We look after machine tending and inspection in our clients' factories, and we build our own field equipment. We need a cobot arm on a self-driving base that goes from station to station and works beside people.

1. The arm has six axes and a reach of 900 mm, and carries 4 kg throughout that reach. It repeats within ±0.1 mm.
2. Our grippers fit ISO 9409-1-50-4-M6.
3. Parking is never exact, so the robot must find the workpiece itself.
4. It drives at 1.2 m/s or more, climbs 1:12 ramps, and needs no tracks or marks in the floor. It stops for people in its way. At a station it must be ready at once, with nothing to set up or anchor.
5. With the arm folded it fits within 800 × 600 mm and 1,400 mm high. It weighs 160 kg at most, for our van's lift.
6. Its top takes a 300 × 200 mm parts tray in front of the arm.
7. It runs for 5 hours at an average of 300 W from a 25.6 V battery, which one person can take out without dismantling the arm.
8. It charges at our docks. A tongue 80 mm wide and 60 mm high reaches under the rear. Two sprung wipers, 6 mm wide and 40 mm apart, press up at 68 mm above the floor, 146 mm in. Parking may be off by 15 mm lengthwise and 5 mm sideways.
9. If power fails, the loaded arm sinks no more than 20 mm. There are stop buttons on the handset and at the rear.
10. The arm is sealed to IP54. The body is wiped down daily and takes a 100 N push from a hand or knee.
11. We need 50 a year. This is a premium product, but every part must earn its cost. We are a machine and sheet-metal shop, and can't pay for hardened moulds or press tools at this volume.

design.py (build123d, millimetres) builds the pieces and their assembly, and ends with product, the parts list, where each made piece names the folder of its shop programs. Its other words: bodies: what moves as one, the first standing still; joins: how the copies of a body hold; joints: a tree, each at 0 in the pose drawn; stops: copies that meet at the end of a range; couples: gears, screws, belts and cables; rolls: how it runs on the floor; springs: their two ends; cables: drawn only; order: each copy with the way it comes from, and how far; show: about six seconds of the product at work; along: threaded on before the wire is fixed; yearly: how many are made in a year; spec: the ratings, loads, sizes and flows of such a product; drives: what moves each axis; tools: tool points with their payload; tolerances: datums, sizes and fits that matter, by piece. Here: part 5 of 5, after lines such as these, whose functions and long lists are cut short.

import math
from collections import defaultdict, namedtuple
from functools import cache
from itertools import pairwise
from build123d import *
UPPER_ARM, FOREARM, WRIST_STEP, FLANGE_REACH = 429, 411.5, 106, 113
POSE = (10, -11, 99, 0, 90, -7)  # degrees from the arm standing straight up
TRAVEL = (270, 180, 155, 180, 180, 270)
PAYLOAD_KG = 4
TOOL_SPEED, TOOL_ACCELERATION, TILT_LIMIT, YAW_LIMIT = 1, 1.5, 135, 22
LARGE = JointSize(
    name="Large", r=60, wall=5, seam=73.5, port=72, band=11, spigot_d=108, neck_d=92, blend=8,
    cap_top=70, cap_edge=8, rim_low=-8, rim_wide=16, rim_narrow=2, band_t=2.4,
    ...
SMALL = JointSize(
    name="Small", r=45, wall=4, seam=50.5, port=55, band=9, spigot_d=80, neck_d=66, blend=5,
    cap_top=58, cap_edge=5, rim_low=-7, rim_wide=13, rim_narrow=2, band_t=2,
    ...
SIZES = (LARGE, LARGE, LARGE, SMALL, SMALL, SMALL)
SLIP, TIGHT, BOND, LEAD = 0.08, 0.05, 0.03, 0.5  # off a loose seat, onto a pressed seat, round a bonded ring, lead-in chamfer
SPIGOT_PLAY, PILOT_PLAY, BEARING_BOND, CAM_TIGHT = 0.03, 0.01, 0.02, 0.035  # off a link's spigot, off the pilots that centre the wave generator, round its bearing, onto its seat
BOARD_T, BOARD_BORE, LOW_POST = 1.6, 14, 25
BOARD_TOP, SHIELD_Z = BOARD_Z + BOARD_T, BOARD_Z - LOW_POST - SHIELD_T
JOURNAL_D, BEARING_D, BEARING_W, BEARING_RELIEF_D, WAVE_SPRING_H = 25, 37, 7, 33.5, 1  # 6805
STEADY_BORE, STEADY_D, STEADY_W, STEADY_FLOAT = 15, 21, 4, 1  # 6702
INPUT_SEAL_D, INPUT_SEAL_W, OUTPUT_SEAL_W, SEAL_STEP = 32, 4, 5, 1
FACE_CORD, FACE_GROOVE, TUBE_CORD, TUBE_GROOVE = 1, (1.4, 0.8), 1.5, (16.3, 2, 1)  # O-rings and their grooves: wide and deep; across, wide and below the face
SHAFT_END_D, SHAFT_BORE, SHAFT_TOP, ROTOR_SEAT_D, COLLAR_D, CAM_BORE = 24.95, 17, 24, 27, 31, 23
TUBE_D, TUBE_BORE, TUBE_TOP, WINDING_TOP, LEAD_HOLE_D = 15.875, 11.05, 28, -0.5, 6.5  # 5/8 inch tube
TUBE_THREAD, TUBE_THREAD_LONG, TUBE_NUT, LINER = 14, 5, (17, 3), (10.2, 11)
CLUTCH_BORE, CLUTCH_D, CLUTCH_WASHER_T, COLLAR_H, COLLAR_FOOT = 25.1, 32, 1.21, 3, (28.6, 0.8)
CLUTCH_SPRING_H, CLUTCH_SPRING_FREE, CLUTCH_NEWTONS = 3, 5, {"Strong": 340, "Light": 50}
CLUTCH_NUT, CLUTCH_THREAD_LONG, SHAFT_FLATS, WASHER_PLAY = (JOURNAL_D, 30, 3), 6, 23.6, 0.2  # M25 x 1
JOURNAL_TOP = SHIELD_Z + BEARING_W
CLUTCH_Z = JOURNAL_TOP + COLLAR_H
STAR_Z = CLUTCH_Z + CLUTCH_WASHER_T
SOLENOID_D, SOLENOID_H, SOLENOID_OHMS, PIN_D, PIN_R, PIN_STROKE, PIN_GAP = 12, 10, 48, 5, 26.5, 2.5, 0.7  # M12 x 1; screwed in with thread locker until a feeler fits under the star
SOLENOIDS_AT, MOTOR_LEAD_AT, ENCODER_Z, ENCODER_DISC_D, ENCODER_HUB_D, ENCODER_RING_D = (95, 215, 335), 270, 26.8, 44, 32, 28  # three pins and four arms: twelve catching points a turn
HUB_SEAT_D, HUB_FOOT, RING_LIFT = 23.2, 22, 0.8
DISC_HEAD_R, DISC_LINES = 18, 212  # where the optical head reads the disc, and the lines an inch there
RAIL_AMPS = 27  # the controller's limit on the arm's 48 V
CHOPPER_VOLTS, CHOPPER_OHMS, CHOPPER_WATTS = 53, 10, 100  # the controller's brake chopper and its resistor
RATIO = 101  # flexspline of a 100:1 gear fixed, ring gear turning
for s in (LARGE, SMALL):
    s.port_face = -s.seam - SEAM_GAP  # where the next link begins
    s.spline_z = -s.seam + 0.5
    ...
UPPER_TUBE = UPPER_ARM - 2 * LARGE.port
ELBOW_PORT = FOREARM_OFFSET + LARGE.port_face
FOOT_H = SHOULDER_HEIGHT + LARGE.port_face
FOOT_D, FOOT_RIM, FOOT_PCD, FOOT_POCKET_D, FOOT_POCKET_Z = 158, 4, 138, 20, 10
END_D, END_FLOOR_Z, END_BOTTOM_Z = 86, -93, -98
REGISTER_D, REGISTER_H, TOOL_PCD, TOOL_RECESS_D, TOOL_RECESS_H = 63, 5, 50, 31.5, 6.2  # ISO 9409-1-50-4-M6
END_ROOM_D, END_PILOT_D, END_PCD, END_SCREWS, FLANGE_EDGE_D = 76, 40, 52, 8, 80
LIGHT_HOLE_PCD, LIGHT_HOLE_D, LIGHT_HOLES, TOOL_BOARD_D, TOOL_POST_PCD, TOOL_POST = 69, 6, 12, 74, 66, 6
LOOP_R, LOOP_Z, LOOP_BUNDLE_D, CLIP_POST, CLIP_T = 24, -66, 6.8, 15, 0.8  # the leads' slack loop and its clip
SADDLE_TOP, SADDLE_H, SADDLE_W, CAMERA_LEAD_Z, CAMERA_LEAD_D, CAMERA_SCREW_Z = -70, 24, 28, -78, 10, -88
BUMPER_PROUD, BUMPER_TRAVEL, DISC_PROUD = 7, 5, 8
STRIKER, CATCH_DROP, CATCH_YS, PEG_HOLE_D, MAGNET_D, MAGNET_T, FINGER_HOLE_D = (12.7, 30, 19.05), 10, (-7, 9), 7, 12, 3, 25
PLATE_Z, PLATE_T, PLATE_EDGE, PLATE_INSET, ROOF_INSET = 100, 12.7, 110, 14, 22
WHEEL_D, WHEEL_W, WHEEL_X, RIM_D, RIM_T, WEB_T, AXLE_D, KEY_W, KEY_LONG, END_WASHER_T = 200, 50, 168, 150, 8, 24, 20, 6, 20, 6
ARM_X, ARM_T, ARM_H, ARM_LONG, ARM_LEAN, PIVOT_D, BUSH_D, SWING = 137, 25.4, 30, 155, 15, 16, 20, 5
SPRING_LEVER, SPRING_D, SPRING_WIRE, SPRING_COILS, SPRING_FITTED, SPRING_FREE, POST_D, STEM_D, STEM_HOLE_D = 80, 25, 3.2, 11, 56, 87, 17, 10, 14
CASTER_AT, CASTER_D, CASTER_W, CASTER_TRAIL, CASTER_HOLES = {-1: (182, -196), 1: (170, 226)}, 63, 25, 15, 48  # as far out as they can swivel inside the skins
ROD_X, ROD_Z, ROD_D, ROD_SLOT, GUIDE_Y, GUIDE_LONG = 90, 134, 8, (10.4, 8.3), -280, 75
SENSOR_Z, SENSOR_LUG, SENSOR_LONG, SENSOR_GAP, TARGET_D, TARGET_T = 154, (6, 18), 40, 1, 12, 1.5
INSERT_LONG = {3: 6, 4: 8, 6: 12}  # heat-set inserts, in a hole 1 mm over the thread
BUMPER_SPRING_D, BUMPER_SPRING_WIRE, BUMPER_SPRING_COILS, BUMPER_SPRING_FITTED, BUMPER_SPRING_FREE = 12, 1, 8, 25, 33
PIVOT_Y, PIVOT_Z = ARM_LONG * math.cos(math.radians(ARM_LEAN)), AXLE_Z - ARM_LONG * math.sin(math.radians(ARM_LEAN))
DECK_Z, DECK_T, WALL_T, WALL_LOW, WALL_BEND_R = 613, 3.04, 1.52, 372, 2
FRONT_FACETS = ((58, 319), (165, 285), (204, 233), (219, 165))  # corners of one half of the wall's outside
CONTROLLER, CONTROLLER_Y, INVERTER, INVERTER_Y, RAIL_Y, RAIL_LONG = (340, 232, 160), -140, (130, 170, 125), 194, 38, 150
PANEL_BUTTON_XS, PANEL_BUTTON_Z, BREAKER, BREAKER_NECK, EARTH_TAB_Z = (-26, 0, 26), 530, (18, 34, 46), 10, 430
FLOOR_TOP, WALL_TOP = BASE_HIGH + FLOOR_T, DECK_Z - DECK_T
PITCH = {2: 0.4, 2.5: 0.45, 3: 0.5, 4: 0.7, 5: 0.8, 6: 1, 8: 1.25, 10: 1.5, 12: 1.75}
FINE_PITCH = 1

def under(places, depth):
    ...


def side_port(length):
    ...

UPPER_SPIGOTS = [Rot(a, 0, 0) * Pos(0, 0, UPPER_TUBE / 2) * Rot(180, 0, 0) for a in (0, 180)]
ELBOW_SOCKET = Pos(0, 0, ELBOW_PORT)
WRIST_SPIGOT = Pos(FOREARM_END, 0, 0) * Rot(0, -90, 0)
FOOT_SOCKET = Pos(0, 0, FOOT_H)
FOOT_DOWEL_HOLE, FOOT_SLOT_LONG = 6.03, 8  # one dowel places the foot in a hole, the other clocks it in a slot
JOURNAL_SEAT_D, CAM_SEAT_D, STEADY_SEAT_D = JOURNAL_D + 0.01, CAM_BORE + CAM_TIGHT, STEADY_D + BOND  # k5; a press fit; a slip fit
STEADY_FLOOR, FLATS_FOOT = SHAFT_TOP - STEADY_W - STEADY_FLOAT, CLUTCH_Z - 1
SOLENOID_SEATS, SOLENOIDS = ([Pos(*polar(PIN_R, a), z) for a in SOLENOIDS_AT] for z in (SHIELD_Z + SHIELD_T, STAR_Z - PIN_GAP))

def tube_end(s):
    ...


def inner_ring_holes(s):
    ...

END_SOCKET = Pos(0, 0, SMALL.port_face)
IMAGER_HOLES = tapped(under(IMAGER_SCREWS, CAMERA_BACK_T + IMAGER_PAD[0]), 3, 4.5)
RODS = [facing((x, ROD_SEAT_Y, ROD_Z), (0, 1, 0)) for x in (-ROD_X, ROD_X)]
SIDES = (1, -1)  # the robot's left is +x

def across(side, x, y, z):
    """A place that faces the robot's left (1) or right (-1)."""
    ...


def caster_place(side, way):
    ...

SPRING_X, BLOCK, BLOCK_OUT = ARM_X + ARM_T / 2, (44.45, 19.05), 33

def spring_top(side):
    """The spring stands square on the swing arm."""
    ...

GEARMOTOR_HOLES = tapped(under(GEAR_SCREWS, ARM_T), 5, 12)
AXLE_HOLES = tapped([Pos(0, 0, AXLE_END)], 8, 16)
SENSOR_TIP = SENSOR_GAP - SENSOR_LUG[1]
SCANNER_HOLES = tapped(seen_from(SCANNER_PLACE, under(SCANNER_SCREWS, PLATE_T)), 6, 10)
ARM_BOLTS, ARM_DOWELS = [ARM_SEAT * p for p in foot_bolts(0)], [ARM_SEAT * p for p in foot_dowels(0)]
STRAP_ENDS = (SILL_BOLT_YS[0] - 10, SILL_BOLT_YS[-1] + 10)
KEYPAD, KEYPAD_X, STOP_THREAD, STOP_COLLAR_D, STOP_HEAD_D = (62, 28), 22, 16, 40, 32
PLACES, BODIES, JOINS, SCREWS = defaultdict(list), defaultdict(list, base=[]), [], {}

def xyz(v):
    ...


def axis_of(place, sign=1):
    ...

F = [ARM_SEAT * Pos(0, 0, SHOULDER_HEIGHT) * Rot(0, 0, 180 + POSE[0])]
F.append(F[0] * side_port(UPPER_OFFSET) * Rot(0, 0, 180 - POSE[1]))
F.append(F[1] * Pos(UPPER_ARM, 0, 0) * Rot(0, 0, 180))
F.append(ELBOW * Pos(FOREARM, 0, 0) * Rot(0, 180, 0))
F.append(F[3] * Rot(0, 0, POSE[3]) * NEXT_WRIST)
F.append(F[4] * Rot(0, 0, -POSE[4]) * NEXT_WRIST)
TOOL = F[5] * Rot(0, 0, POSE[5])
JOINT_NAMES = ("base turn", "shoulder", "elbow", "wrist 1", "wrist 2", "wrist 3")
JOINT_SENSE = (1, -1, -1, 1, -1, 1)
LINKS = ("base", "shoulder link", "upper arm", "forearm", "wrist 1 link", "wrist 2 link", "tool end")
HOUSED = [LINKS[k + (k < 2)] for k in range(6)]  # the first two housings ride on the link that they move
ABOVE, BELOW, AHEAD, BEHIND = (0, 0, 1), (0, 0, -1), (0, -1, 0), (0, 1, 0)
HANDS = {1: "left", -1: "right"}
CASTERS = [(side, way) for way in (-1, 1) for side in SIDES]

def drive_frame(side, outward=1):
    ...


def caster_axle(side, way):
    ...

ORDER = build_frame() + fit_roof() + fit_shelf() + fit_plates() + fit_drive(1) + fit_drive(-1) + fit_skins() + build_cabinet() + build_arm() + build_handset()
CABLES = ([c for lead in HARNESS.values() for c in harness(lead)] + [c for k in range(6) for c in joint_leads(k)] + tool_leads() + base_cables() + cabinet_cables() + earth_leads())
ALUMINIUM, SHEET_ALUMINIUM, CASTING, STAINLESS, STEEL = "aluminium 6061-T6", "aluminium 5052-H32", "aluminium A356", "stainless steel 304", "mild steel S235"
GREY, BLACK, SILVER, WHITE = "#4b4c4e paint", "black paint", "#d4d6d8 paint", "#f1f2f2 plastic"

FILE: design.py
MADE = {  # material and finish
    "Foot": (CASTING, "#a9afb5 paint"), "Upper arm": (CASTING, GREY), "Forearm": (CASTING, GREY), "Brake star": (STAINLESS, "stainless steel"),
    "Brake washer": ("phosphor bronze", "bronze"),
    "End body": (ALUMINIUM, "aluminium"), "Tool flange": (ALUMINIUM, "aluminium"), "Light ring": ("resin", "white plastic"), "Tool board": ("FR4", "green plastic"),
    **dict.fromkeys(("Camera saddle", "Camera back", "Camera pad", "Brake collar"), (ALUMINIUM, "aluminium")), "Camera cover": ("PA12", SILVER),
    **dict.fromkeys(("Front skin", "Bumper", "Left skin", "Right skin", "Rear skin", "Battery door"), ("ABS", WHITE)),
    "Light disc": ("resin", "#f4f7fc plastic"), "Light disc board": ("FR4", "white plastic"), "Slot floor": ("ABS", "black plastic"), "Slot liner": ("PA12", WHITE),
    **dict.fromkeys(("Upper skin bracket", "Lower skin bracket", "Door carrier", "Bumper carrier", "Bumper guide", "Battery guide", "Battery hold-down", "Battery stop",
                     "Contact block", "Handset top", "Handset bottom"), ("PA12", "black plastic")),
    **dict.fromkeys(("Left chassis side", "Right chassis side", "Battery shelf", "Bulkhead", "Top plate"), (SHEET_ALUMINIUM, BLACK)),
    **dict.fromkeys(("Front plate", "Rear plate"), (STEEL, BLACK)), **dict.fromkeys(("Swing arm", "Wheel hub"), (ALUMINIUM, BLACK)),
    **dict.fromkeys(("Load bar", "Spring block", "Retainer post", "Arm plate"), (ALUMINIUM, "aluminium")),
    **dict.fromkeys(("Pivot pin", "Spring post"), ("steel C45", "zinc steel")),
    **dict.fromkeys(("Battery retainer", "Pivot block", "Skin striker", "Cabinet floor"), (STEEL, "zinc steel")),
    "Suspension spring": ("spring steel", "blackened steel"), "Bumper spring": (STAINLESS, "stainless steel"), "Charge contact": ("copper", "nickel"),
    **dict.fromkeys(("Left wall", "Right wall", "Deck", "Deck tab", "Seam strip"), (STAINLESS, "stainless steel")),
    **dict.fromkeys(("Frame post", "Frame brace", "Frame strap"), (STEEL, "grey paint"))}
for s in (LARGE, SMALL):
    MADE.update({f"{s.name} {piece}": look for piece, look in {
        "housing": (CASTING, GREY), "cap": ("PA12", GREY), "cap rim": ("PA12", SILVER), "cap gasket": ("foam", "#444547 rubber"),
        "silver band": ("rubber EPDM", "#c4c6c8 rubber"), "dark band": ("rubber EPDM", "#444547 rubber"), "stator carrier": (ALUMINIUM, "aluminium"),
        "end shield": (ALUMINIUM, "aluminium"), "rotor shaft": ("stainless steel 420", "stainless steel"), "output flange": ("aluminium 7075-T6", "aluminium"),
        "cable tube": (ALUMINIUM, "aluminium"), "drive board": ("FR4", "green plastic")}.items()})


def folder(name):
    return name.lower().replace(" silver", "").replace(" dark", "").replace(" ", "_").replace("-", "_")


def bought(what, grams, material="steel", finish=None, threads=()):
    return {"bought": what, "grams": grams, "material": material, **({"finish": finish} if finish else {}), **({"threads": list(threads)} if threads else {})}


def thread(male, d, start, end, pitch=None):
    return {"male": male, "d": d, "pitch": pitch or PITCH[d], "from": xyz(start), "to": xyz(end)}


def threads_of(holes):
    return [thread(False, h.d, h.place.position, (h.place * Pos(0, 0, -h.depth)).position) for h in holes]


def barrel(d, long, pitch=None):
    return [thread(True, d, (0, 0, 0), (0, 0, -long), pitch)]


def spacer(long, stud, grams):
    return bought(f"hexagon spacer M3 x {long}, male and female", grams, "brass", "nickel", barrel(3, stud) + [thread(False, 3, (0, 0, long), (0, 0, long - min(long - 1, 8)))])


def o_ring(bore, cord):
    return {"bought": f"ORING {bore}x{cord}", "material": "rubber NBR"}

def joint_units(s, stator, rotor, cam, flexspline, spline, inner, outer):
    """Catalogue masses in grams."""
    motor = f"frameless brushless motor, stator {s.stator_d} mm, 48 V {s.watts} W"
    gear = f"strain wave reducer SHF-{s.gear_size}-100-2SH, size {s.gear_size}, 100:1, with sealed crossed roller bearing, O-rings between its rings, wave generator bored {CAM_BORE} H7"
    return {f"{s.name} {piece}": unit for piece, unit in {
        "motor stator": bought(motor, stator, "copper"), "motor rotor": bought(motor, rotor, finish="blackened steel"), "wave generator": bought(gear, cam), "flexspline": bought(gear, flexspline),
        "circular spline": bought(gear, spline), "main bearing inner ring": bought(gear, inner, threads=threads_of(inner_ring_holes(s))), "main bearing outer ring": bought(gear, outer),
        "output seal": bought(f"radial shaft seal {s.seal_d} x {s.seal_seat_d} x {OUTPUT_SEAL_W}, NBR", s.seal_d // 12, "rubber NBR", "black rubber"), "cap post": spacer(s.high_post, 6, s.high_post // 6),
        "flange O-ring": o_ring(s.spline_o_ring, FACE_CORD), "carrier O-ring": o_ring(s.hat_o_ring, FACE_CORD),
        "tube liner": bought(f"PTFE sleeve {LINER[0]} x {LINER[1]}, one end flared", 3, "plastic", "white plastic")}.items()}


# The star slips between its keyed washers at 2 x 0.18 x 14.3 mm x the spring's force. Each nut is turned until a torque wrench on the star shows that figure,
#   whatever the friction and the stack's sizes, and is locked with thread locker; it is set again at service.
#   Shoulder and elbow: 1.75 N m, or 175 at the joint: 1.5 times the shoulder's 118, and under the gear's momentary peak of 284. Wear of 0.1 mm takes 5% off.
#   Base turn and wrists: 0.26 N m, or 26 at the joint: over twice a wrist's load, and less than the parked tyres hold.
# Each solenoid gets 48 V for 30 ms, and all 18 at once take 18 A of the rail's 27: 1200 ampere-turns pull with 1.4 N across the stroke (2.9 with ideal iron), against a spring of 0.4 N. Pulses of 10% then hold it, at 0.5 W.
BRAKE = f"spring-applied pin brake, solenoid M12 x 1, {SOLENOID_OHMS} ohm, 48 V to pull in and 0.5 W to hold, spring 0.4 N, hardened pin {PIN_D} mm"
GEARMOTOR = "planetary servo gearmotor 25:1, 24 V 200 W, with encoder and 0.6 N m brake"
CASTER = f"swivel caster {CASTER_D} x {CASTER_W}, offset {CASTER_TRAIL}, with top plate, 100 kg"
BUTTON_UNIT = "push button 24 V 0.1 A, M12 x 1"
STOP = "emergency stop button 24 V 1 A, latching, two break contacts, 16 mm"
BOUGHT = {
    **joint_units(LARGE, 600, 170, 170, 150, 200, 430, 360), **joint_units(SMALL, 160, 25, 50, 70, 80, 180, 170), **SCREWS,
    **dict.fromkeys(("Rotor bearing inner ring", "Rotor bearing outer ring"), {"bought": "BEARING 6805"}),
    **dict.fromkeys(("Tube bearing inner ring", "Tube bearing outer ring"), bought("sealed ball bearing 6702, 15 x 21 x 4", 2)),
    "Input seal": bought(f"radial shaft seal {JOURNAL_D} x {INPUT_SEAL_D} x {INPUT_SEAL_W}, NBR", 2, "rubber NBR", "black rubber"),
    "Wave spring": bought("wave spring washer for a 37 mm bearing, 60 N at 1 mm", 1, "spring steel"),
    "Brake solenoid": bought(BRAKE, 6, finish="zinc steel", threads=barrel(SOLENOID_D, SOLENOID_H, FINE_PITCH)), "Brake pin": bought(BRAKE, 1.4),
    **{f"{kind} brake spring": bought(f"nested wave spring for a 25 mm shaft, {CLUTCH_SPRING_FREE} free, {newtons} N at {CLUTCH_SPRING_H}", 3, "spring steel")
       for kind, newtons in CLUTCH_NEWTONS.items()},
    "Brake nut": bought("lock nut M25 x 1, 30 across flats, 3 high", 7, "brass", "nickel", [thread(False, JOURNAL_D, (0, 0, 0), (0, 0, CLUTCH_NUT[2]), FINE_PITCH)]),
    "Tube nut": bought("lock nut M14 x 1, 17 across flats, 3 high", 2.5, "brass", "nickel", [thread(False, TUBE_THREAD, (0, 0, 0), (0, 0, TUBE_NUT[1]), FINE_PITCH)]),
    "Board grommet": bought(f"split grommet {BOARD_BORE} mm for 1.6 mm sheet, with four holes for leads of 3 and 2.8", 0.6, "rubber", "black rubber"),
    "Tube O-ring": o_ring(TUBE_THREAD, TUBE_CORD), "Edge clip": bought("edge clip with cable tie, for 1.6 mm sheet, nylon", 0.8, "plastic", "black plastic"),
    "Loop clip": bought(f"P-clip for a bundle of {LOOP_BUNDLE_D}, nylon", 0.3, "plastic", "black plastic"), "Clip post": spacer(CLIP_POST, 6, 2.5),
    "Power plug": bought("3.5 mm bullet plug with its board contact, sleeved, 1 pole, 35 A, keyed: plus and minus are of opposite gender", 1.2, "brass", "black plastic"),
    "Sabre plug": bought("Molex Sabre header with its plug, 3 poles, 18 A, keyed", 6, "plastic", "black plastic"),
    "VH plug 3": bought("JST VH header with its plug, 3 poles, 10 A, keyed", 1.5, "plastic", "white plastic"),
    "Camera lead plug": bought("in-line plug and socket, 5 poles, 1.25 mm pitch, keyed", 0.4, "plastic", "white plastic"),
    "Motor encoder disc": bought(f"optical encoder disc {ENCODER_DISC_D} mm, {DISC_LINES} lines an inch at radius {DISC_HEAD_R}, on a hub", 4, "aluminium", "chrome"),
    "Output encoder ring": bought(f"absolute magnetic encoder ring {STEADY_BORE} x {ENCODER_RING_D}, sintered NdFeB N42SH, two poles across its diameter, on hub", 11, finish="blackened steel"),
    "Board post": spacer(LOW_POST, 10, 4), "Tool board post": spacer(TOOL_POST, 5, 1),
    "Teach button": bought(BUTTON_UNIT, 5, "plastic", "black plastic", barrel(12, 13, FINE_PITCH)),
    "Panel button": bought(BUTTON_UNIT, 5, "plastic", "black plastic", barrel(12, 13, FINE_PITCH)), "Panel button nut": {"bought": "ISO4035 M12x1"},
    "Tool socket": bought("M8 panel socket, 8 poles, 24 V 1.5 A", 6, "brass", "nickel", barrel(8, 13, FINE_PITCH)),
    "Camera module": bought("colour camera 5 megapixels, USB 5 V 2 W, with lens", 90, "aluminium", "black paint", threads_of(IMAGER_HOLES)),
    "Camera ring light": bought("LED ring light 5 V 1 W", 8, "plastic", "white plastic"), "Camera window": bought("glass window 40 x 1.5", 5, "glass", "clear"),
    **dict.fromkeys(("Door magnet", "Skin magnet"), {"bought": f"MAGNET {MAGNET_D}x{MAGNET_T}"}),
    "Guide rod": bought(f"shoulder screw ISO 7379 8 x {BUMPER_SPRING_FITTED + GUIDE_LONG}, M6", 47, finish="blackened steel", threads=barrel(6, 11)),
    "Bumper sensor": bought("inductive proximity sensor M8 x 1, 3 mm range, 24 V 0.3 W", 12, "stainless steel",
                            threads=[thread(True, 8, (0, 0, SENSOR_TIP + SENSOR_LONG), (0, 0, SENSOR_TIP), FINE_PITCH)]),
    "Sensor nut": {"bought": "ISO4035 M8x1"}, "Sensor target": bought(f"self-adhesive steel disc {TARGET_D} x {TARGET_T}", 1.3, finish="zinc steel"),
    "Pivot bush": bought("flanged sintered bronze bush 16 x 20 x 10", 13, "bronze"), "Pivot washer": {"bought": "ISO7089 M10"},
    "Stop washer": bought("large washer ISO 7093 M6", 3, finish="zinc steel"), "Wheel washer": bought(f"shaft end washer 8.4 x 30 x {END_WASHER_T}", 30, finish="zinc steel"),
    "Wheel gearmotor": bought(GEARMOTOR, 2900, "aluminium", BLACK, threads_of(GEARMOTOR_HOLES)), "Wheel gearmotor shaft": bought(GEARMOTOR, 280, threads=threads_of(AXLE_HOLES)),
    "Wheel key": bought("parallel key DIN 6885 A 6 x 6 x 20", 5), "Tyre": bought("foam-filled tyre 200 x 50, non-marking", 620, "rubber", "grey rubber"),
    "Caster top": bought(CASTER, 130, finish="zinc steel"), "Caster fork": bought(CASTER, 220, finish="zinc steel"), "Caster wheel": bought(CASTER, 100, "polyurethane", "black plastic"),
    "Battery": bought("lithium iron phosphate battery 25.6 V 72 Ah, with protection, fuse, thermistor, data port and handle", 19000, "plastic", "dark grey plastic"),
    "Battery socket": bought("blind-mate battery socket, floating contacts, 2 poles of 120 A and 4 signal pins", 60, "plastic", "black plastic"),
    "Core": bought("vehicle controller 24 V 40 W with gyroscope, two wheel amplifiers and safety contactor", 2600, "aluminium", BLACK),
    "Safety scanner": bought("safety laser scanner 24 V 6 W, 240 degrees, 15 m", 1200, "plastic", "black plastic", threads_of(SCANNER_HOLES)),
    "Low laser scanner": bought("laser scanner 24 V 3 W, 126 degrees, 4 m", 130, "plastic", "black plastic"),
    "Sonar": bought("ultrasonic sensor 24 V 0.5 W, 2 m", 15, "plastic", "black plastic"), "Speaker": bought("loudspeaker 8 ohm 3 W", 70, "plastic", "black plastic"),
    "Antenna": bought("WLAN antenna 2.4 and 5 GHz, stud mount", 20, "plastic", "black plastic", barrel(6, 10)), "Antenna nut": {"bought": "ISO4032 M6"},
    "Cable clip": bought("self-adhesive cable clip, for 3 to 5 mm", 1, "plastic", "black plastic"), "Handset foot": {"bought": "FOOT 10x3"},
    "Harness grommet": bought("split cable grommet 36 mm, with four holes for leads of 3 and 2.8", 16, "rubber", "black rubber"),
    "Top plate grommet": bought("grommet 40 mm, for 3 mm sheet", 4, "rubber", "black rubber"), "Floor grommet": bought("grommet 40 mm, for 8 mm plate", 6, "rubber", "black rubber"),
    "Side grommet": bought("push-in grommet 16 mm, for 3 mm sheet", 1, "rubber", "black rubber"), "Cable bush": bought(f"split cable bush {CAMERA_LEAD_D} x 15, for a lead of 2.8", 1.3, "rubber", "black rubber"),
    "Motor lead bush": bought(f"flanged cable bush 5 x {LEAD_HOLE_D} x 5, nylon", 0.1, "plastic", "black plastic"),
    "Arm controller": bought(f"robot controller 230 V 1300 W, 48 V output limited to {RAIL_AMPS} A, with safety contactors, in a closed case with a guarded fan; "
                             f"brake chopper cutting in at {CHOPPER_VOLTS} V, with resistor of {CHOPPER_OHMS} ohm {CHOPPER_WATTS} W; safety limits set to "
                             f"{TOOL_SPEED} m/s, {TOOL_ACCELERATION} m/s2, {TILT_LIMIT} N m of tilt and {YAW_LIMIT} N m of yaw", 14000, finish="grey paint"),
    "Inverter": bought("sine inverter 24 V to 230 V 1500 W, with insulation monitor, in a closed case with a guarded fan", 3900, "aluminium", "blue paint"),
    "Mounting rail": bought(f"top-hat rail EN 60715 35 x 7.5 x {RAIL_LONG}", 50, finish="zinc steel"),
    "Battery breaker": bought("push-pull circuit breaker 50 V DC 70 A, M12 x 1 neck", 60, "plastic", "black plastic", [thread(True, 12, (0, 0, BREAKER_NECK), (0, 0, -WALL_T), FINE_PITCH)]),
    "Breaker nut": {"bought": "ISO4035 M12x1"}, "Charge lug": bought("ring terminal M4, 6 mm2", 1, "copper", "tin"),
    "Safety relay": bought("safety relay 24 V 2 W, two channels, with instant contacts and contacts delayed 1 s, rail clip", 180, "plastic", "yellow plastic"),
    "Network switch": bought("Ethernet switch 24 V 3 W, 5 ports, rail clip", 150, "plastic", "dark grey plastic"),
    "Terminal block": bought("fused terminal block 24 V 6 A, rail clip", 50, "plastic", "grey plastic"), "Rail end stop": bought("end stop, rail clip", 12, "plastic", "grey plastic"),
    **{f"Earth lug M{d}": bought(f"ring terminal M{d}, 2.5 mm2", 1, "copper", "tin") for d in (4, 5)},
    "Filter fan": bought("filter fan 80 mm, 24 V 2 W, with louvred finger guard", 160, "plastic", "light grey plastic"), "Cable gland": {"bought": "GLAND M12", "finish": "black plastic"},
    "Gland nut": bought("lock nut M12 x 1.5", 2, "plastic", "black plastic", [thread(False, 12, (0, 0, 0), (0, 0, 4), 1.5)]),
    "Keypad": bought("membrane keypad, 8 keys, 24 V", 3, "plastic", "#1c1d20 plastic"), "Cable boot": bought("strain relief boot for 5 mm cable", 3, "rubber", "black rubber"),
    "Stop button": bought(STOP, 14, "plastic", "#f0c53c plastic", barrel(STOP_THREAD, 16, 1)), "Stop button head": bought(STOP, 8, "plastic", "#c81e1e plastic"),
    "Stop button nut": bought("lock nut M16 x 1", 2, "plastic", "black plastic", [thread(False, STOP_THREAD, (0, 0, 0), (0, 0, 4), 1)]),
    "Dowel 3x8": {"bought": "ISO2338 3x8"}, "Dowel 6x24": {"bought": "ISO2338 6x24"},
    "Clinch nut M5": {"bought": "CLINCH M5"}, **{f"Insert M{d}": {"bought": f"INSERT M{d}x{long}"} for d, long in INSERT_LONG.items()}}


def hinge(name, parent, child, place, sense=1, **words):
    return {"name": name, "type": "hinge", "on": parent, "moves": child, "at": xyz(place.position), "axis": axis_of(place, sense), **words}


def nth(k, piece):
    """The copy of a piece in joint k."""
    return f"{SIZES[k].name} {piece}-{k % 3 + 1}"


JOINTS, COUPLES, DRIVES, STOPS, SPRINGS = [], [], [], [], []
for k, (name, s) in enumerate(zip(JOINT_NAMES, SIZES)):
    # The joints have no hard stops. The controller keeps the arm off itself, the cabinet and the base, which it can reach within these ranges.
    JOINTS += [hinge(name, LINKS[k], LINKS[k + 1], F[k] * Pos(0, 0, s.hat_z - s.outer_ring / 2), JOINT_SENSE[k], range=[-TRAVEL[k] - POSE[k], TRAVEL[k] - POSE[k]]),
               hinge(f"{name} motor", HOUSED[k], f"{name} rotor", F[k], JOINT_SENSE[k]),
               hinge(f"{name} brake slip", f"{name} rotor", f"{name} brake star", F[k] * Pos(0, 0, STAR_Z), holds_by=[f"Brake washer-{2 * k + 1}", f"Brake star-{k + 1}"]),
               # each coil holds its pin in, as drawn; without current its spring puts it between the star's arms
               *[{**hinge(f"{name} brake {n}", HOUSED[k], f"{name} brake pin {n}", F[k] * p), "type": "slide", "range": [0, PIN_STROKE],
                  "holds_by": [f"Brake solenoid-{len(SOLENOIDS) * k + n}", f"Brake pin-{len(SOLENOIDS) * k + n}"]} for n, p in enumerate(SOLENOIDS, 1)]]
    COUPLES.append({"follows": f"{name} motor", "drive": name, "ratio": RATIO if k >= 2 else -RATIO, "between": [nth(k, "wave generator"), nth(k, "circular spline")], "unit": True})
    DRIVES.append({"joint": name, "by": [nth(k, "motor stator"), nth(k, "motor rotor")], "rated": s.rated, "peak": s.peak, "speed": s.speed, "brake": True})
# With the tyres' 2 x 205 N taken off and the casters swivelled inward, a pair of them lifts when the arm puts 164 N m on the floor to the side, 167 to the rear or
#   236 to the front, and the robot overturns from 230. Stretched level with its payload the arm gives 120, and 130 when it swings round at the tool's top speed
#   (57 degrees a second). The controller works that moment out from weight and inertia, and slows the arm to keep it under the tilt limit, which leaves 29 N m
#   on the casters and 1.7 against overturning. Only a drawn-in arm reaches the joints' top speeds. The parked tyres hold 38 N m of yaw, 1.7 times its limit.
for n, side in enumerate(SIDES, 1):
    hand, seat = HANDS[side], spring_top(side)
    JOINTS += [hinge(f"{hand} suspension", "base", f"{hand} swing arm", across(1, side * SPRING_X, PIVOT_Y, PIVOT_Z), -1, range=[-SWING, SWING]),
               hinge(f"{hand} drive wheel", f"{hand} swing arm", f"{hand} wheel", drive_frame(side))]
    DRIVES.append({"joint": f"{hand} drive wheel", "by": [f"Wheel gearmotor-{n}", f"Wheel gearmotor shaft-{n}"], "rated": 14, "peak": 36, "speed": 775, "brake": True})
    STOPS += [{"joint": f"{hand} suspension", "at": at, "between": [f"Swing arm-{n}", f"{piece}-{n}"]} for at, piece in ((SWING, "Spring post"), (-SWING, "Stop washer"))]
    SPRINGS += [{"copy": f"Suspension spring-{n}", "from": [f"{hand} swing arm", xyz((seat * Pos(0, 0, -SPRING_FITTED)).position)], "to": ["base", xyz(seat.position)]},
                {"copy": f"Bumper spring-{n}", "from": ["bumper", xyz(RODS[n - 1].position)], "to": ["base", [RODS[n - 1].position.X, GUIDE_Y, ROD_Z]]}]
for n, (side, way) in enumerate(CASTERS, 1):
    JOINTS += [hinge(f"caster swivel {n}", "base", f"caster fork {n}", caster_place(side, way) * Pos(0, 0, PLATE_Z - 7)),
               hinge(f"caster axle {n}", f"caster fork {n}", f"caster wheel {n}", caster_axle(side, way))]
# A knock on one corner also swings the bumper, by up to 1.6 degrees
JOINTS.append({"name": "bumper travel", "type": "slide", "on": "base", "moves": "bumper", "at": [0, GUIDE_Y, ROD_Z], "axis": list(BEHIND), "range": [0, BUMPER_TRAVEL]})
STOPS += [{"joint": "bumper travel", "at": at, "between": [piece, "Bumper guide-1"]} for at, piece in ((0, "Guide rod-1"), (BUMPER_TRAVEL, "Bumper carrier-1"))]


def held(datums, *fits, faces=(), placed=()):
    """Datum points; (point on a round face, fit, and its roughness if finer); (point on a plane face, plus or minus); (point on a pin hole's axis, position)."""
    features = [{"at": xyz(at), "size": fit, "ra": min([1.6, *ra])} for at, fit, *ra in fits] + [{"at": xyz(at), "place": band} for at, band in faces]
    return {"general": "ISO 2768-mK", "datums": [xyz(p) for p in datums], "features": features + [{"at": xyz(at), "size": "H7", "position": zone} for at, zone in placed]}


def spigot_fit(s, port):
    return (port * Rot(0, 0, 90) * Pos((s.spigot_d - SPIGOT_PLAY) / 2, 0, -2)).position, "h7"


def socket_fit(s, port):
    return (port * Rot(0, 0, 90) * Pos(s.spigot_d / 2, 0, -2)).position, "H7"


UPPER_FITS = [spigot_fit(LARGE, port) for port in UPPER_SPIGOTS]
RECESS, FOOT_PIN, PLATE_PINS = (TOOL_RECESS_D / 2, 0, 3 - FLANGE_REACH), (FOOT_PCD / 2, 0, 4), [p.position for p in under(ARM_DOWELS, DECK_T + 5)]
TOLERANCES = {
    "Tool flange": held([(0, TOOL_PCD / 2, -FLANGE_REACH), RECESS], (RECESS, "H7"), ((REGISTER_D / 2, 0, 3 - FLANGE_REACH), "h8"), (((END_PILOT_D - SPIGOT_PLAY) / 2, 0, END_BOTTOM_Z + 1.5), "h7")),
    "Foot": held([(0, FOOT_D / 2 - 3, 0), (0, LARGE.spigot_d / 2, FOOT_H - 2)], socket_fit(LARGE, FOOT_SOCKET), placed=[(FOOT_PIN, 0.2)],
                 faces=[((-FOOT_PCD / 2, side * FOOT_DOWEL_HOLE / 2, 4), 0.02) for side in SIDES]),
    "Arm plate": held([(0, STRAP_ENDS[0] + 10, WALL_TOP), PLATE_PINS[0]], placed=[(p, 0.2) for p in PLATE_PINS]),
    "Upper arm": held([(0, LARGE.r - 3, UPPER_TUBE / 2), UPPER_FITS[0][0]], *UPPER_FITS),
    "Forearm": held([(0, LARGE.seat_r - 2, ELBOW_PORT), socket_fit(LARGE, ELBOW_SOCKET)[0]], socket_fit(LARGE, ELBOW_SOCKET), spigot_fit(SMALL, WRIST_SPIGOT)),
    "End body": held([(0, SMALL.seat_r - 1.5, SMALL.port_face), socket_fit(SMALL, END_SOCKET)[0]], socket_fit(SMALL, END_SOCKET), ((END_PILOT_D / 2, 0, END_BOTTOM_Z + 2), "H7")),
    "Brake collar": held([(CLUTCH_BORE / 2 + 1, 0, JOURNAL_TOP), (CLUTCH_BORE / 2, 0, CLUTCH_Z - 1)], ((CLUTCH_BORE / 2, 0, CLUTCH_Z - 1), "H9"), faces=[((CLUTCH_D / 2 - 1, 0, CLUTCH_Z), 0.05)])}
# The gear's bore, the carrier's two pilots and both bearing seats keep the wave generator about 0.02 from the gear's axis.
# Shoulders held to 0.05 keep the tube's bearing within 0.5 of its place, with 1 of room under it and 0.8 between the shaft and the encoder's ring.
for s in (LARGE, SMALL):
    gear_seat, pilot, lip = (s.gear_d / 2, 0, s.hat_z), ((s.gear_d - PILOT_PLAY) / 2, 0, s.carrier_z + 2), (s.carrier_d / 2, 0, SHIELD_Z - 1)
    seal_land, tail = (JOURNAL_SEAT_D / 2, 0, s.seal_z + 2), ((TUBE_THREAD - SPIGOT_PLAY) / 2, 0, s.spline_z - 2)
    TOLERANCES.update({
        f"{s.name} housing": held([(s.ledge_d / 2 + 0.5, 0, s.ledge_z), gear_seat], (gear_seat, "H6"), socket_fit(s, side_port(s.port)), ((s.seal_seat_d / 2, 0, s.spline_z + 2), "H8")),
        f"{s.name} stator carrier": held(
            [(s.hub_d / 2 + 3, 0, s.carrier_z), pilot], (pilot, "js6"), (((s.carrier_d - PILOT_PLAY) / 2, 0, SHIELD_Z - 1), "js6"), (((BEARING_D + BEARING_BOND) / 2, 0, s.floor_z - 3), "JS6"),
            ((s.stator_d / 2, 0, s.stack_z + 5), "H7"), ((INPUT_SEAL_D / 2, 0, s.seal_z + 2), "H8"),
            faces=[((s.carrier_d / 2 + 1, 0, s.ledge_z), 0.05), ((BEARING_D / 2 - 1, 0, s.floor_z - BEARING_W), 0.05), ((s.stator_d / 2 + 1, 0, SHIELD_Z), 0.05),
                   (((s.hat_o_ring + FACE_CORD) / 2, 0, s.carrier_z + FACE_GROOVE[1]), 0.03)]),
        f"{s.name} end shield": held([(s.carrier_d / 2 - 1, 0, SHIELD_Z), lip], (lip, "H6"), ((BEARING_D / 2, 0, SHIELD_Z + 3), "H6"),
                                     faces=[((BEARING_D / 2 - 1, 0, JOURNAL_TOP + WAVE_SPRING_H), 0.05)]),
        f"{s.name} rotor shaft": held(
            [(JOURNAL_D / 2 + 1, 0, s.floor_z), seal_land], (seal_land, "js5", 0.4), ((JOURNAL_SEAT_D / 2, 0, SHIELD_Z + 3), "js5", 0.8), ((CAM_SEAT_D / 2, 0, s.inner_z - 3), "js5", 0.8),
            ((STEADY_SEAT_D / 2, 0, SHAFT_TOP - 2), "JS6", 0.8), (((ROTOR_SEAT_D - SLIP) / 2, 0, s.stack_z + 5), "h8"), ((SHAFT_END_D / 2, 0, STAR_Z + 1), "h8"),
            (((HUB_SEAT_D - BOND) / 2, 0, HUB_FOOT + 1), "h8"),
            faces=[((JOURNAL_D / 2 + 0.4, 0, SHIELD_Z), 0.05), ((HUB_SEAT_D / 2 + 0.2, 0, HUB_FOOT), 0.05), ((HUB_SEAT_D / 2 - 0.55, 0, SHAFT_TOP), 0.05), ((SHAFT_BORE / 2 + 1, 0, STEADY_FLOOR), 0.1)]),
        f"{s.name} cable tube": held([(TUBE_D / 2 - 0.4, 0, s.spline_z), tail], (tail, "h7", 0.8), (((STEADY_BORE - BOND) / 2, 0, SHAFT_TOP - 2), "h7"),
                                     faces=[((TUBE_D / 2 - 0.2, 0, SHAFT_TOP - STEADY_W), 0.05)]),
        f"{s.name} output flange": held(
            [(s.spline_d / 2 - 0.5, 0, s.spline_z), (s.spline_d / 2, 0, s.spline_z + 2)], spigot_fit(s, Pos(0, 0, s.port_face)), ((s.spline_d / 2, 0, s.spline_z + 2), "H7"),
            ((s.seal_d / 2, 0, s.spline_z + 3), "h9", 0.4), ((TUBE_THREAD / 2, 0, s.plate_z + 2), "H7"), ((TUBE_GROOVE[0] / 2, 0, s.spline_z - 2), "H9"),
            faces=[(((s.spline_o_ring + FACE_CORD) / 2, 0, s.spline_z - FACE_GROOVE[1]), 0.03)])})


THREADED = {f"{s.name} cable tube": {"threads": [thread(True, TUBE_THREAD, (0, 0, tube_end(s) + TUBE_THREAD_LONG), (0, 0, tube_end(s)), FINE_PITCH)]} for s in (LARGE, SMALL)}
THREADED.update({f"{s.name} rotor shaft": {"threads": [thread(True, JOURNAL_D, (0, 0, HUB_FOOT - CLUTCH_THREAD_LONG), (0, 0, HUB_FOOT), FINE_PITCH)]} for s in (LARGE, SMALL)})


def pose(*angles, **more):
    return {**dict(zip(JOINT_NAMES, angles)), **more}


product = {
    "name": "Mobile manipulator: six-axis cobot arm on a laser-guided wheeled base",
    "yearly": 50,
    "pieces": {**{name: {"folder": folder(name), "material": material, "finish": finish, **THREADED.get(name, {})} for name, (material, finish) in MADE.items()}, **BOUGHT},
    "bodies": dict(BODIES),
    "joins": JOINS,
    "joints": JOINTS,
    "stops": STOPS,
    "couples": COUPLES,
    "springs": SPRINGS,
    "drives": DRIVES,
    "tools": [{"on": "Tool flange-1", "at": xyz((TOOL * Pos(0, 0, -FLANGE_REACH)).position), "payload_kg": PAYLOAD_KG}],
    "rolls": {"along": list(AHEAD), "wheels": [[f"{HANDS[side]} drive wheel", f"Tyre-{n}"] for n, side in enumerate(SIDES, 1)]
              + [[f"caster axle {n}", f"Caster wheel-{n}"] for n in range(1, len(CASTERS) + 1)]},
    # Rails. Battery, 25.6 V 72 Ah, fused in the pack, through its socket to the core (115 A at most); a four-core lead beside the poles brings the pack's
    #   thermistor and data, without which the core neither charges nor drives. The charge contacts end at the core too (20 A), which keeps them dead off the dock.
    #   Core: 24 V 25 A peak to each wheel gearmotor (one cable: phases, encoder, brake); 24 V 2 A to both scanners, four sonars, two bumper
    #   sensors and two light disc boards; speakers and antennas on leads of their own; one cable to the cabinet's terminal block, with 24 V 2 A
    #   and the lines of the on, off and brake release buttons. From that block a two-core lead each feeds network switch, safety relay and both fans
    #   (the front one blows in, the rear one out).
    #   Battery rail, 60 A peak: core, breaker, inverter. 230 V 6.5 A: inverter to arm controller, in a three-core cord.
    #   The inverter's earth goes to the cabinet floor, and from there a lead each to both walls and to the arm plate, which carries deck and arm.
    #   48 V, 27 A peak: controller, then from drive board to drive board to the tool board; red and black FEP wire of 2.5 mm2, plugs of 35 A and the same
    #   planes in every drive board bear the controller's whole limit up to the tool board, which has a fuse of 2 A at its inlet. The wrists and the tool take 10 A, and 19 at their peak.
    #   What the motors feed back when they lower or stop the arm goes into the controller's brake resistor, before the boards' surge diodes conduct.
    #   All four leads are fine-stranded for torsion. Through each liner go the bus plug, the camera's plug and the two power plugs, one after the other; the split grommets follow.
    # Each drive board feeds its motor (three cores) and its three brake solenoids (48 V), and reads both encoders with heads on its underside. A large motor takes
    #   8.4 A rms at its 400 W, which is 95 N m through the gear, and 14 A for the peak; holding the shoulder's 118 N m still, without the gear's friction, takes 7.8 A.
    #   The ring encoder tells the angle within a turn. Each board keeps its joint's turn in FRAM, and the controller a copy; without power the brake holds it.
    #   The bus cable runs from board to board. The camera's cable (USB: 5 V, return and data) has a plug under each cap; the camera feeds its ring light.
    #   The tool board makes 24 V 1.5 A for the tool socket, reads the teach button and lights the ring.
    # Stop circuit, category 1: the handset's button and keypad go to the controller, the rear button to the safety relay, which joins controller and core on
    #   two channels. Either button has the motors brake arm and wheels at once; after 1 s the delayed contacts drop the contactors, and the brakes fall in at rest.
    #   Within the tilt and yaw limits the arm stops from the tool's top speed in 0.7 s and 0.35 m. If power fails, the base turn's brake slips before the tyres do.
    #   Over the same two channels the core drives only while the arm is folded and still, and the arm moves only while the wheels are braked.
    "cables": CABLES,
    "tolerances": TOLERANCES,
    "order": ORDER,
    "show": [
        {"move": {"roll": 350}, "seconds": 1.2}, {"light": True, "seconds": 0.2},
        {"move": pose(55, 30, -20, -10, 0, 50), "seconds": 1.6}, {"move": pose(55, 58, -30, -28, 25, 100), "seconds": 1},
        {"move": pose(-20, 22, -8, -14, -20, -175), "seconds": 2}, {"move": pose(0, 0, 0, 0, 0, 0), "seconds": 1.3}],
    "spec": {
        "grams": 127000,  # estimate: base 62 kg, arm 22.2, controller 14, cabinet and power equipment 29
        "loads": [{"on": "Left wall-1", "newtons": 100, "way": list(BEHIND), "at": [-32, -FRONT_FACETS[0][1], WALL_TOP - 25]}],  # a hand or a knee on the front facet
        "volts": 25.6, "watts": 300, "run_hours": 5,
        "mates": [["Tool flange-1", f"PCD {TOOL_PCD}"], ["Foot-1", f"PCD {FOOT_PCD}"]]}}
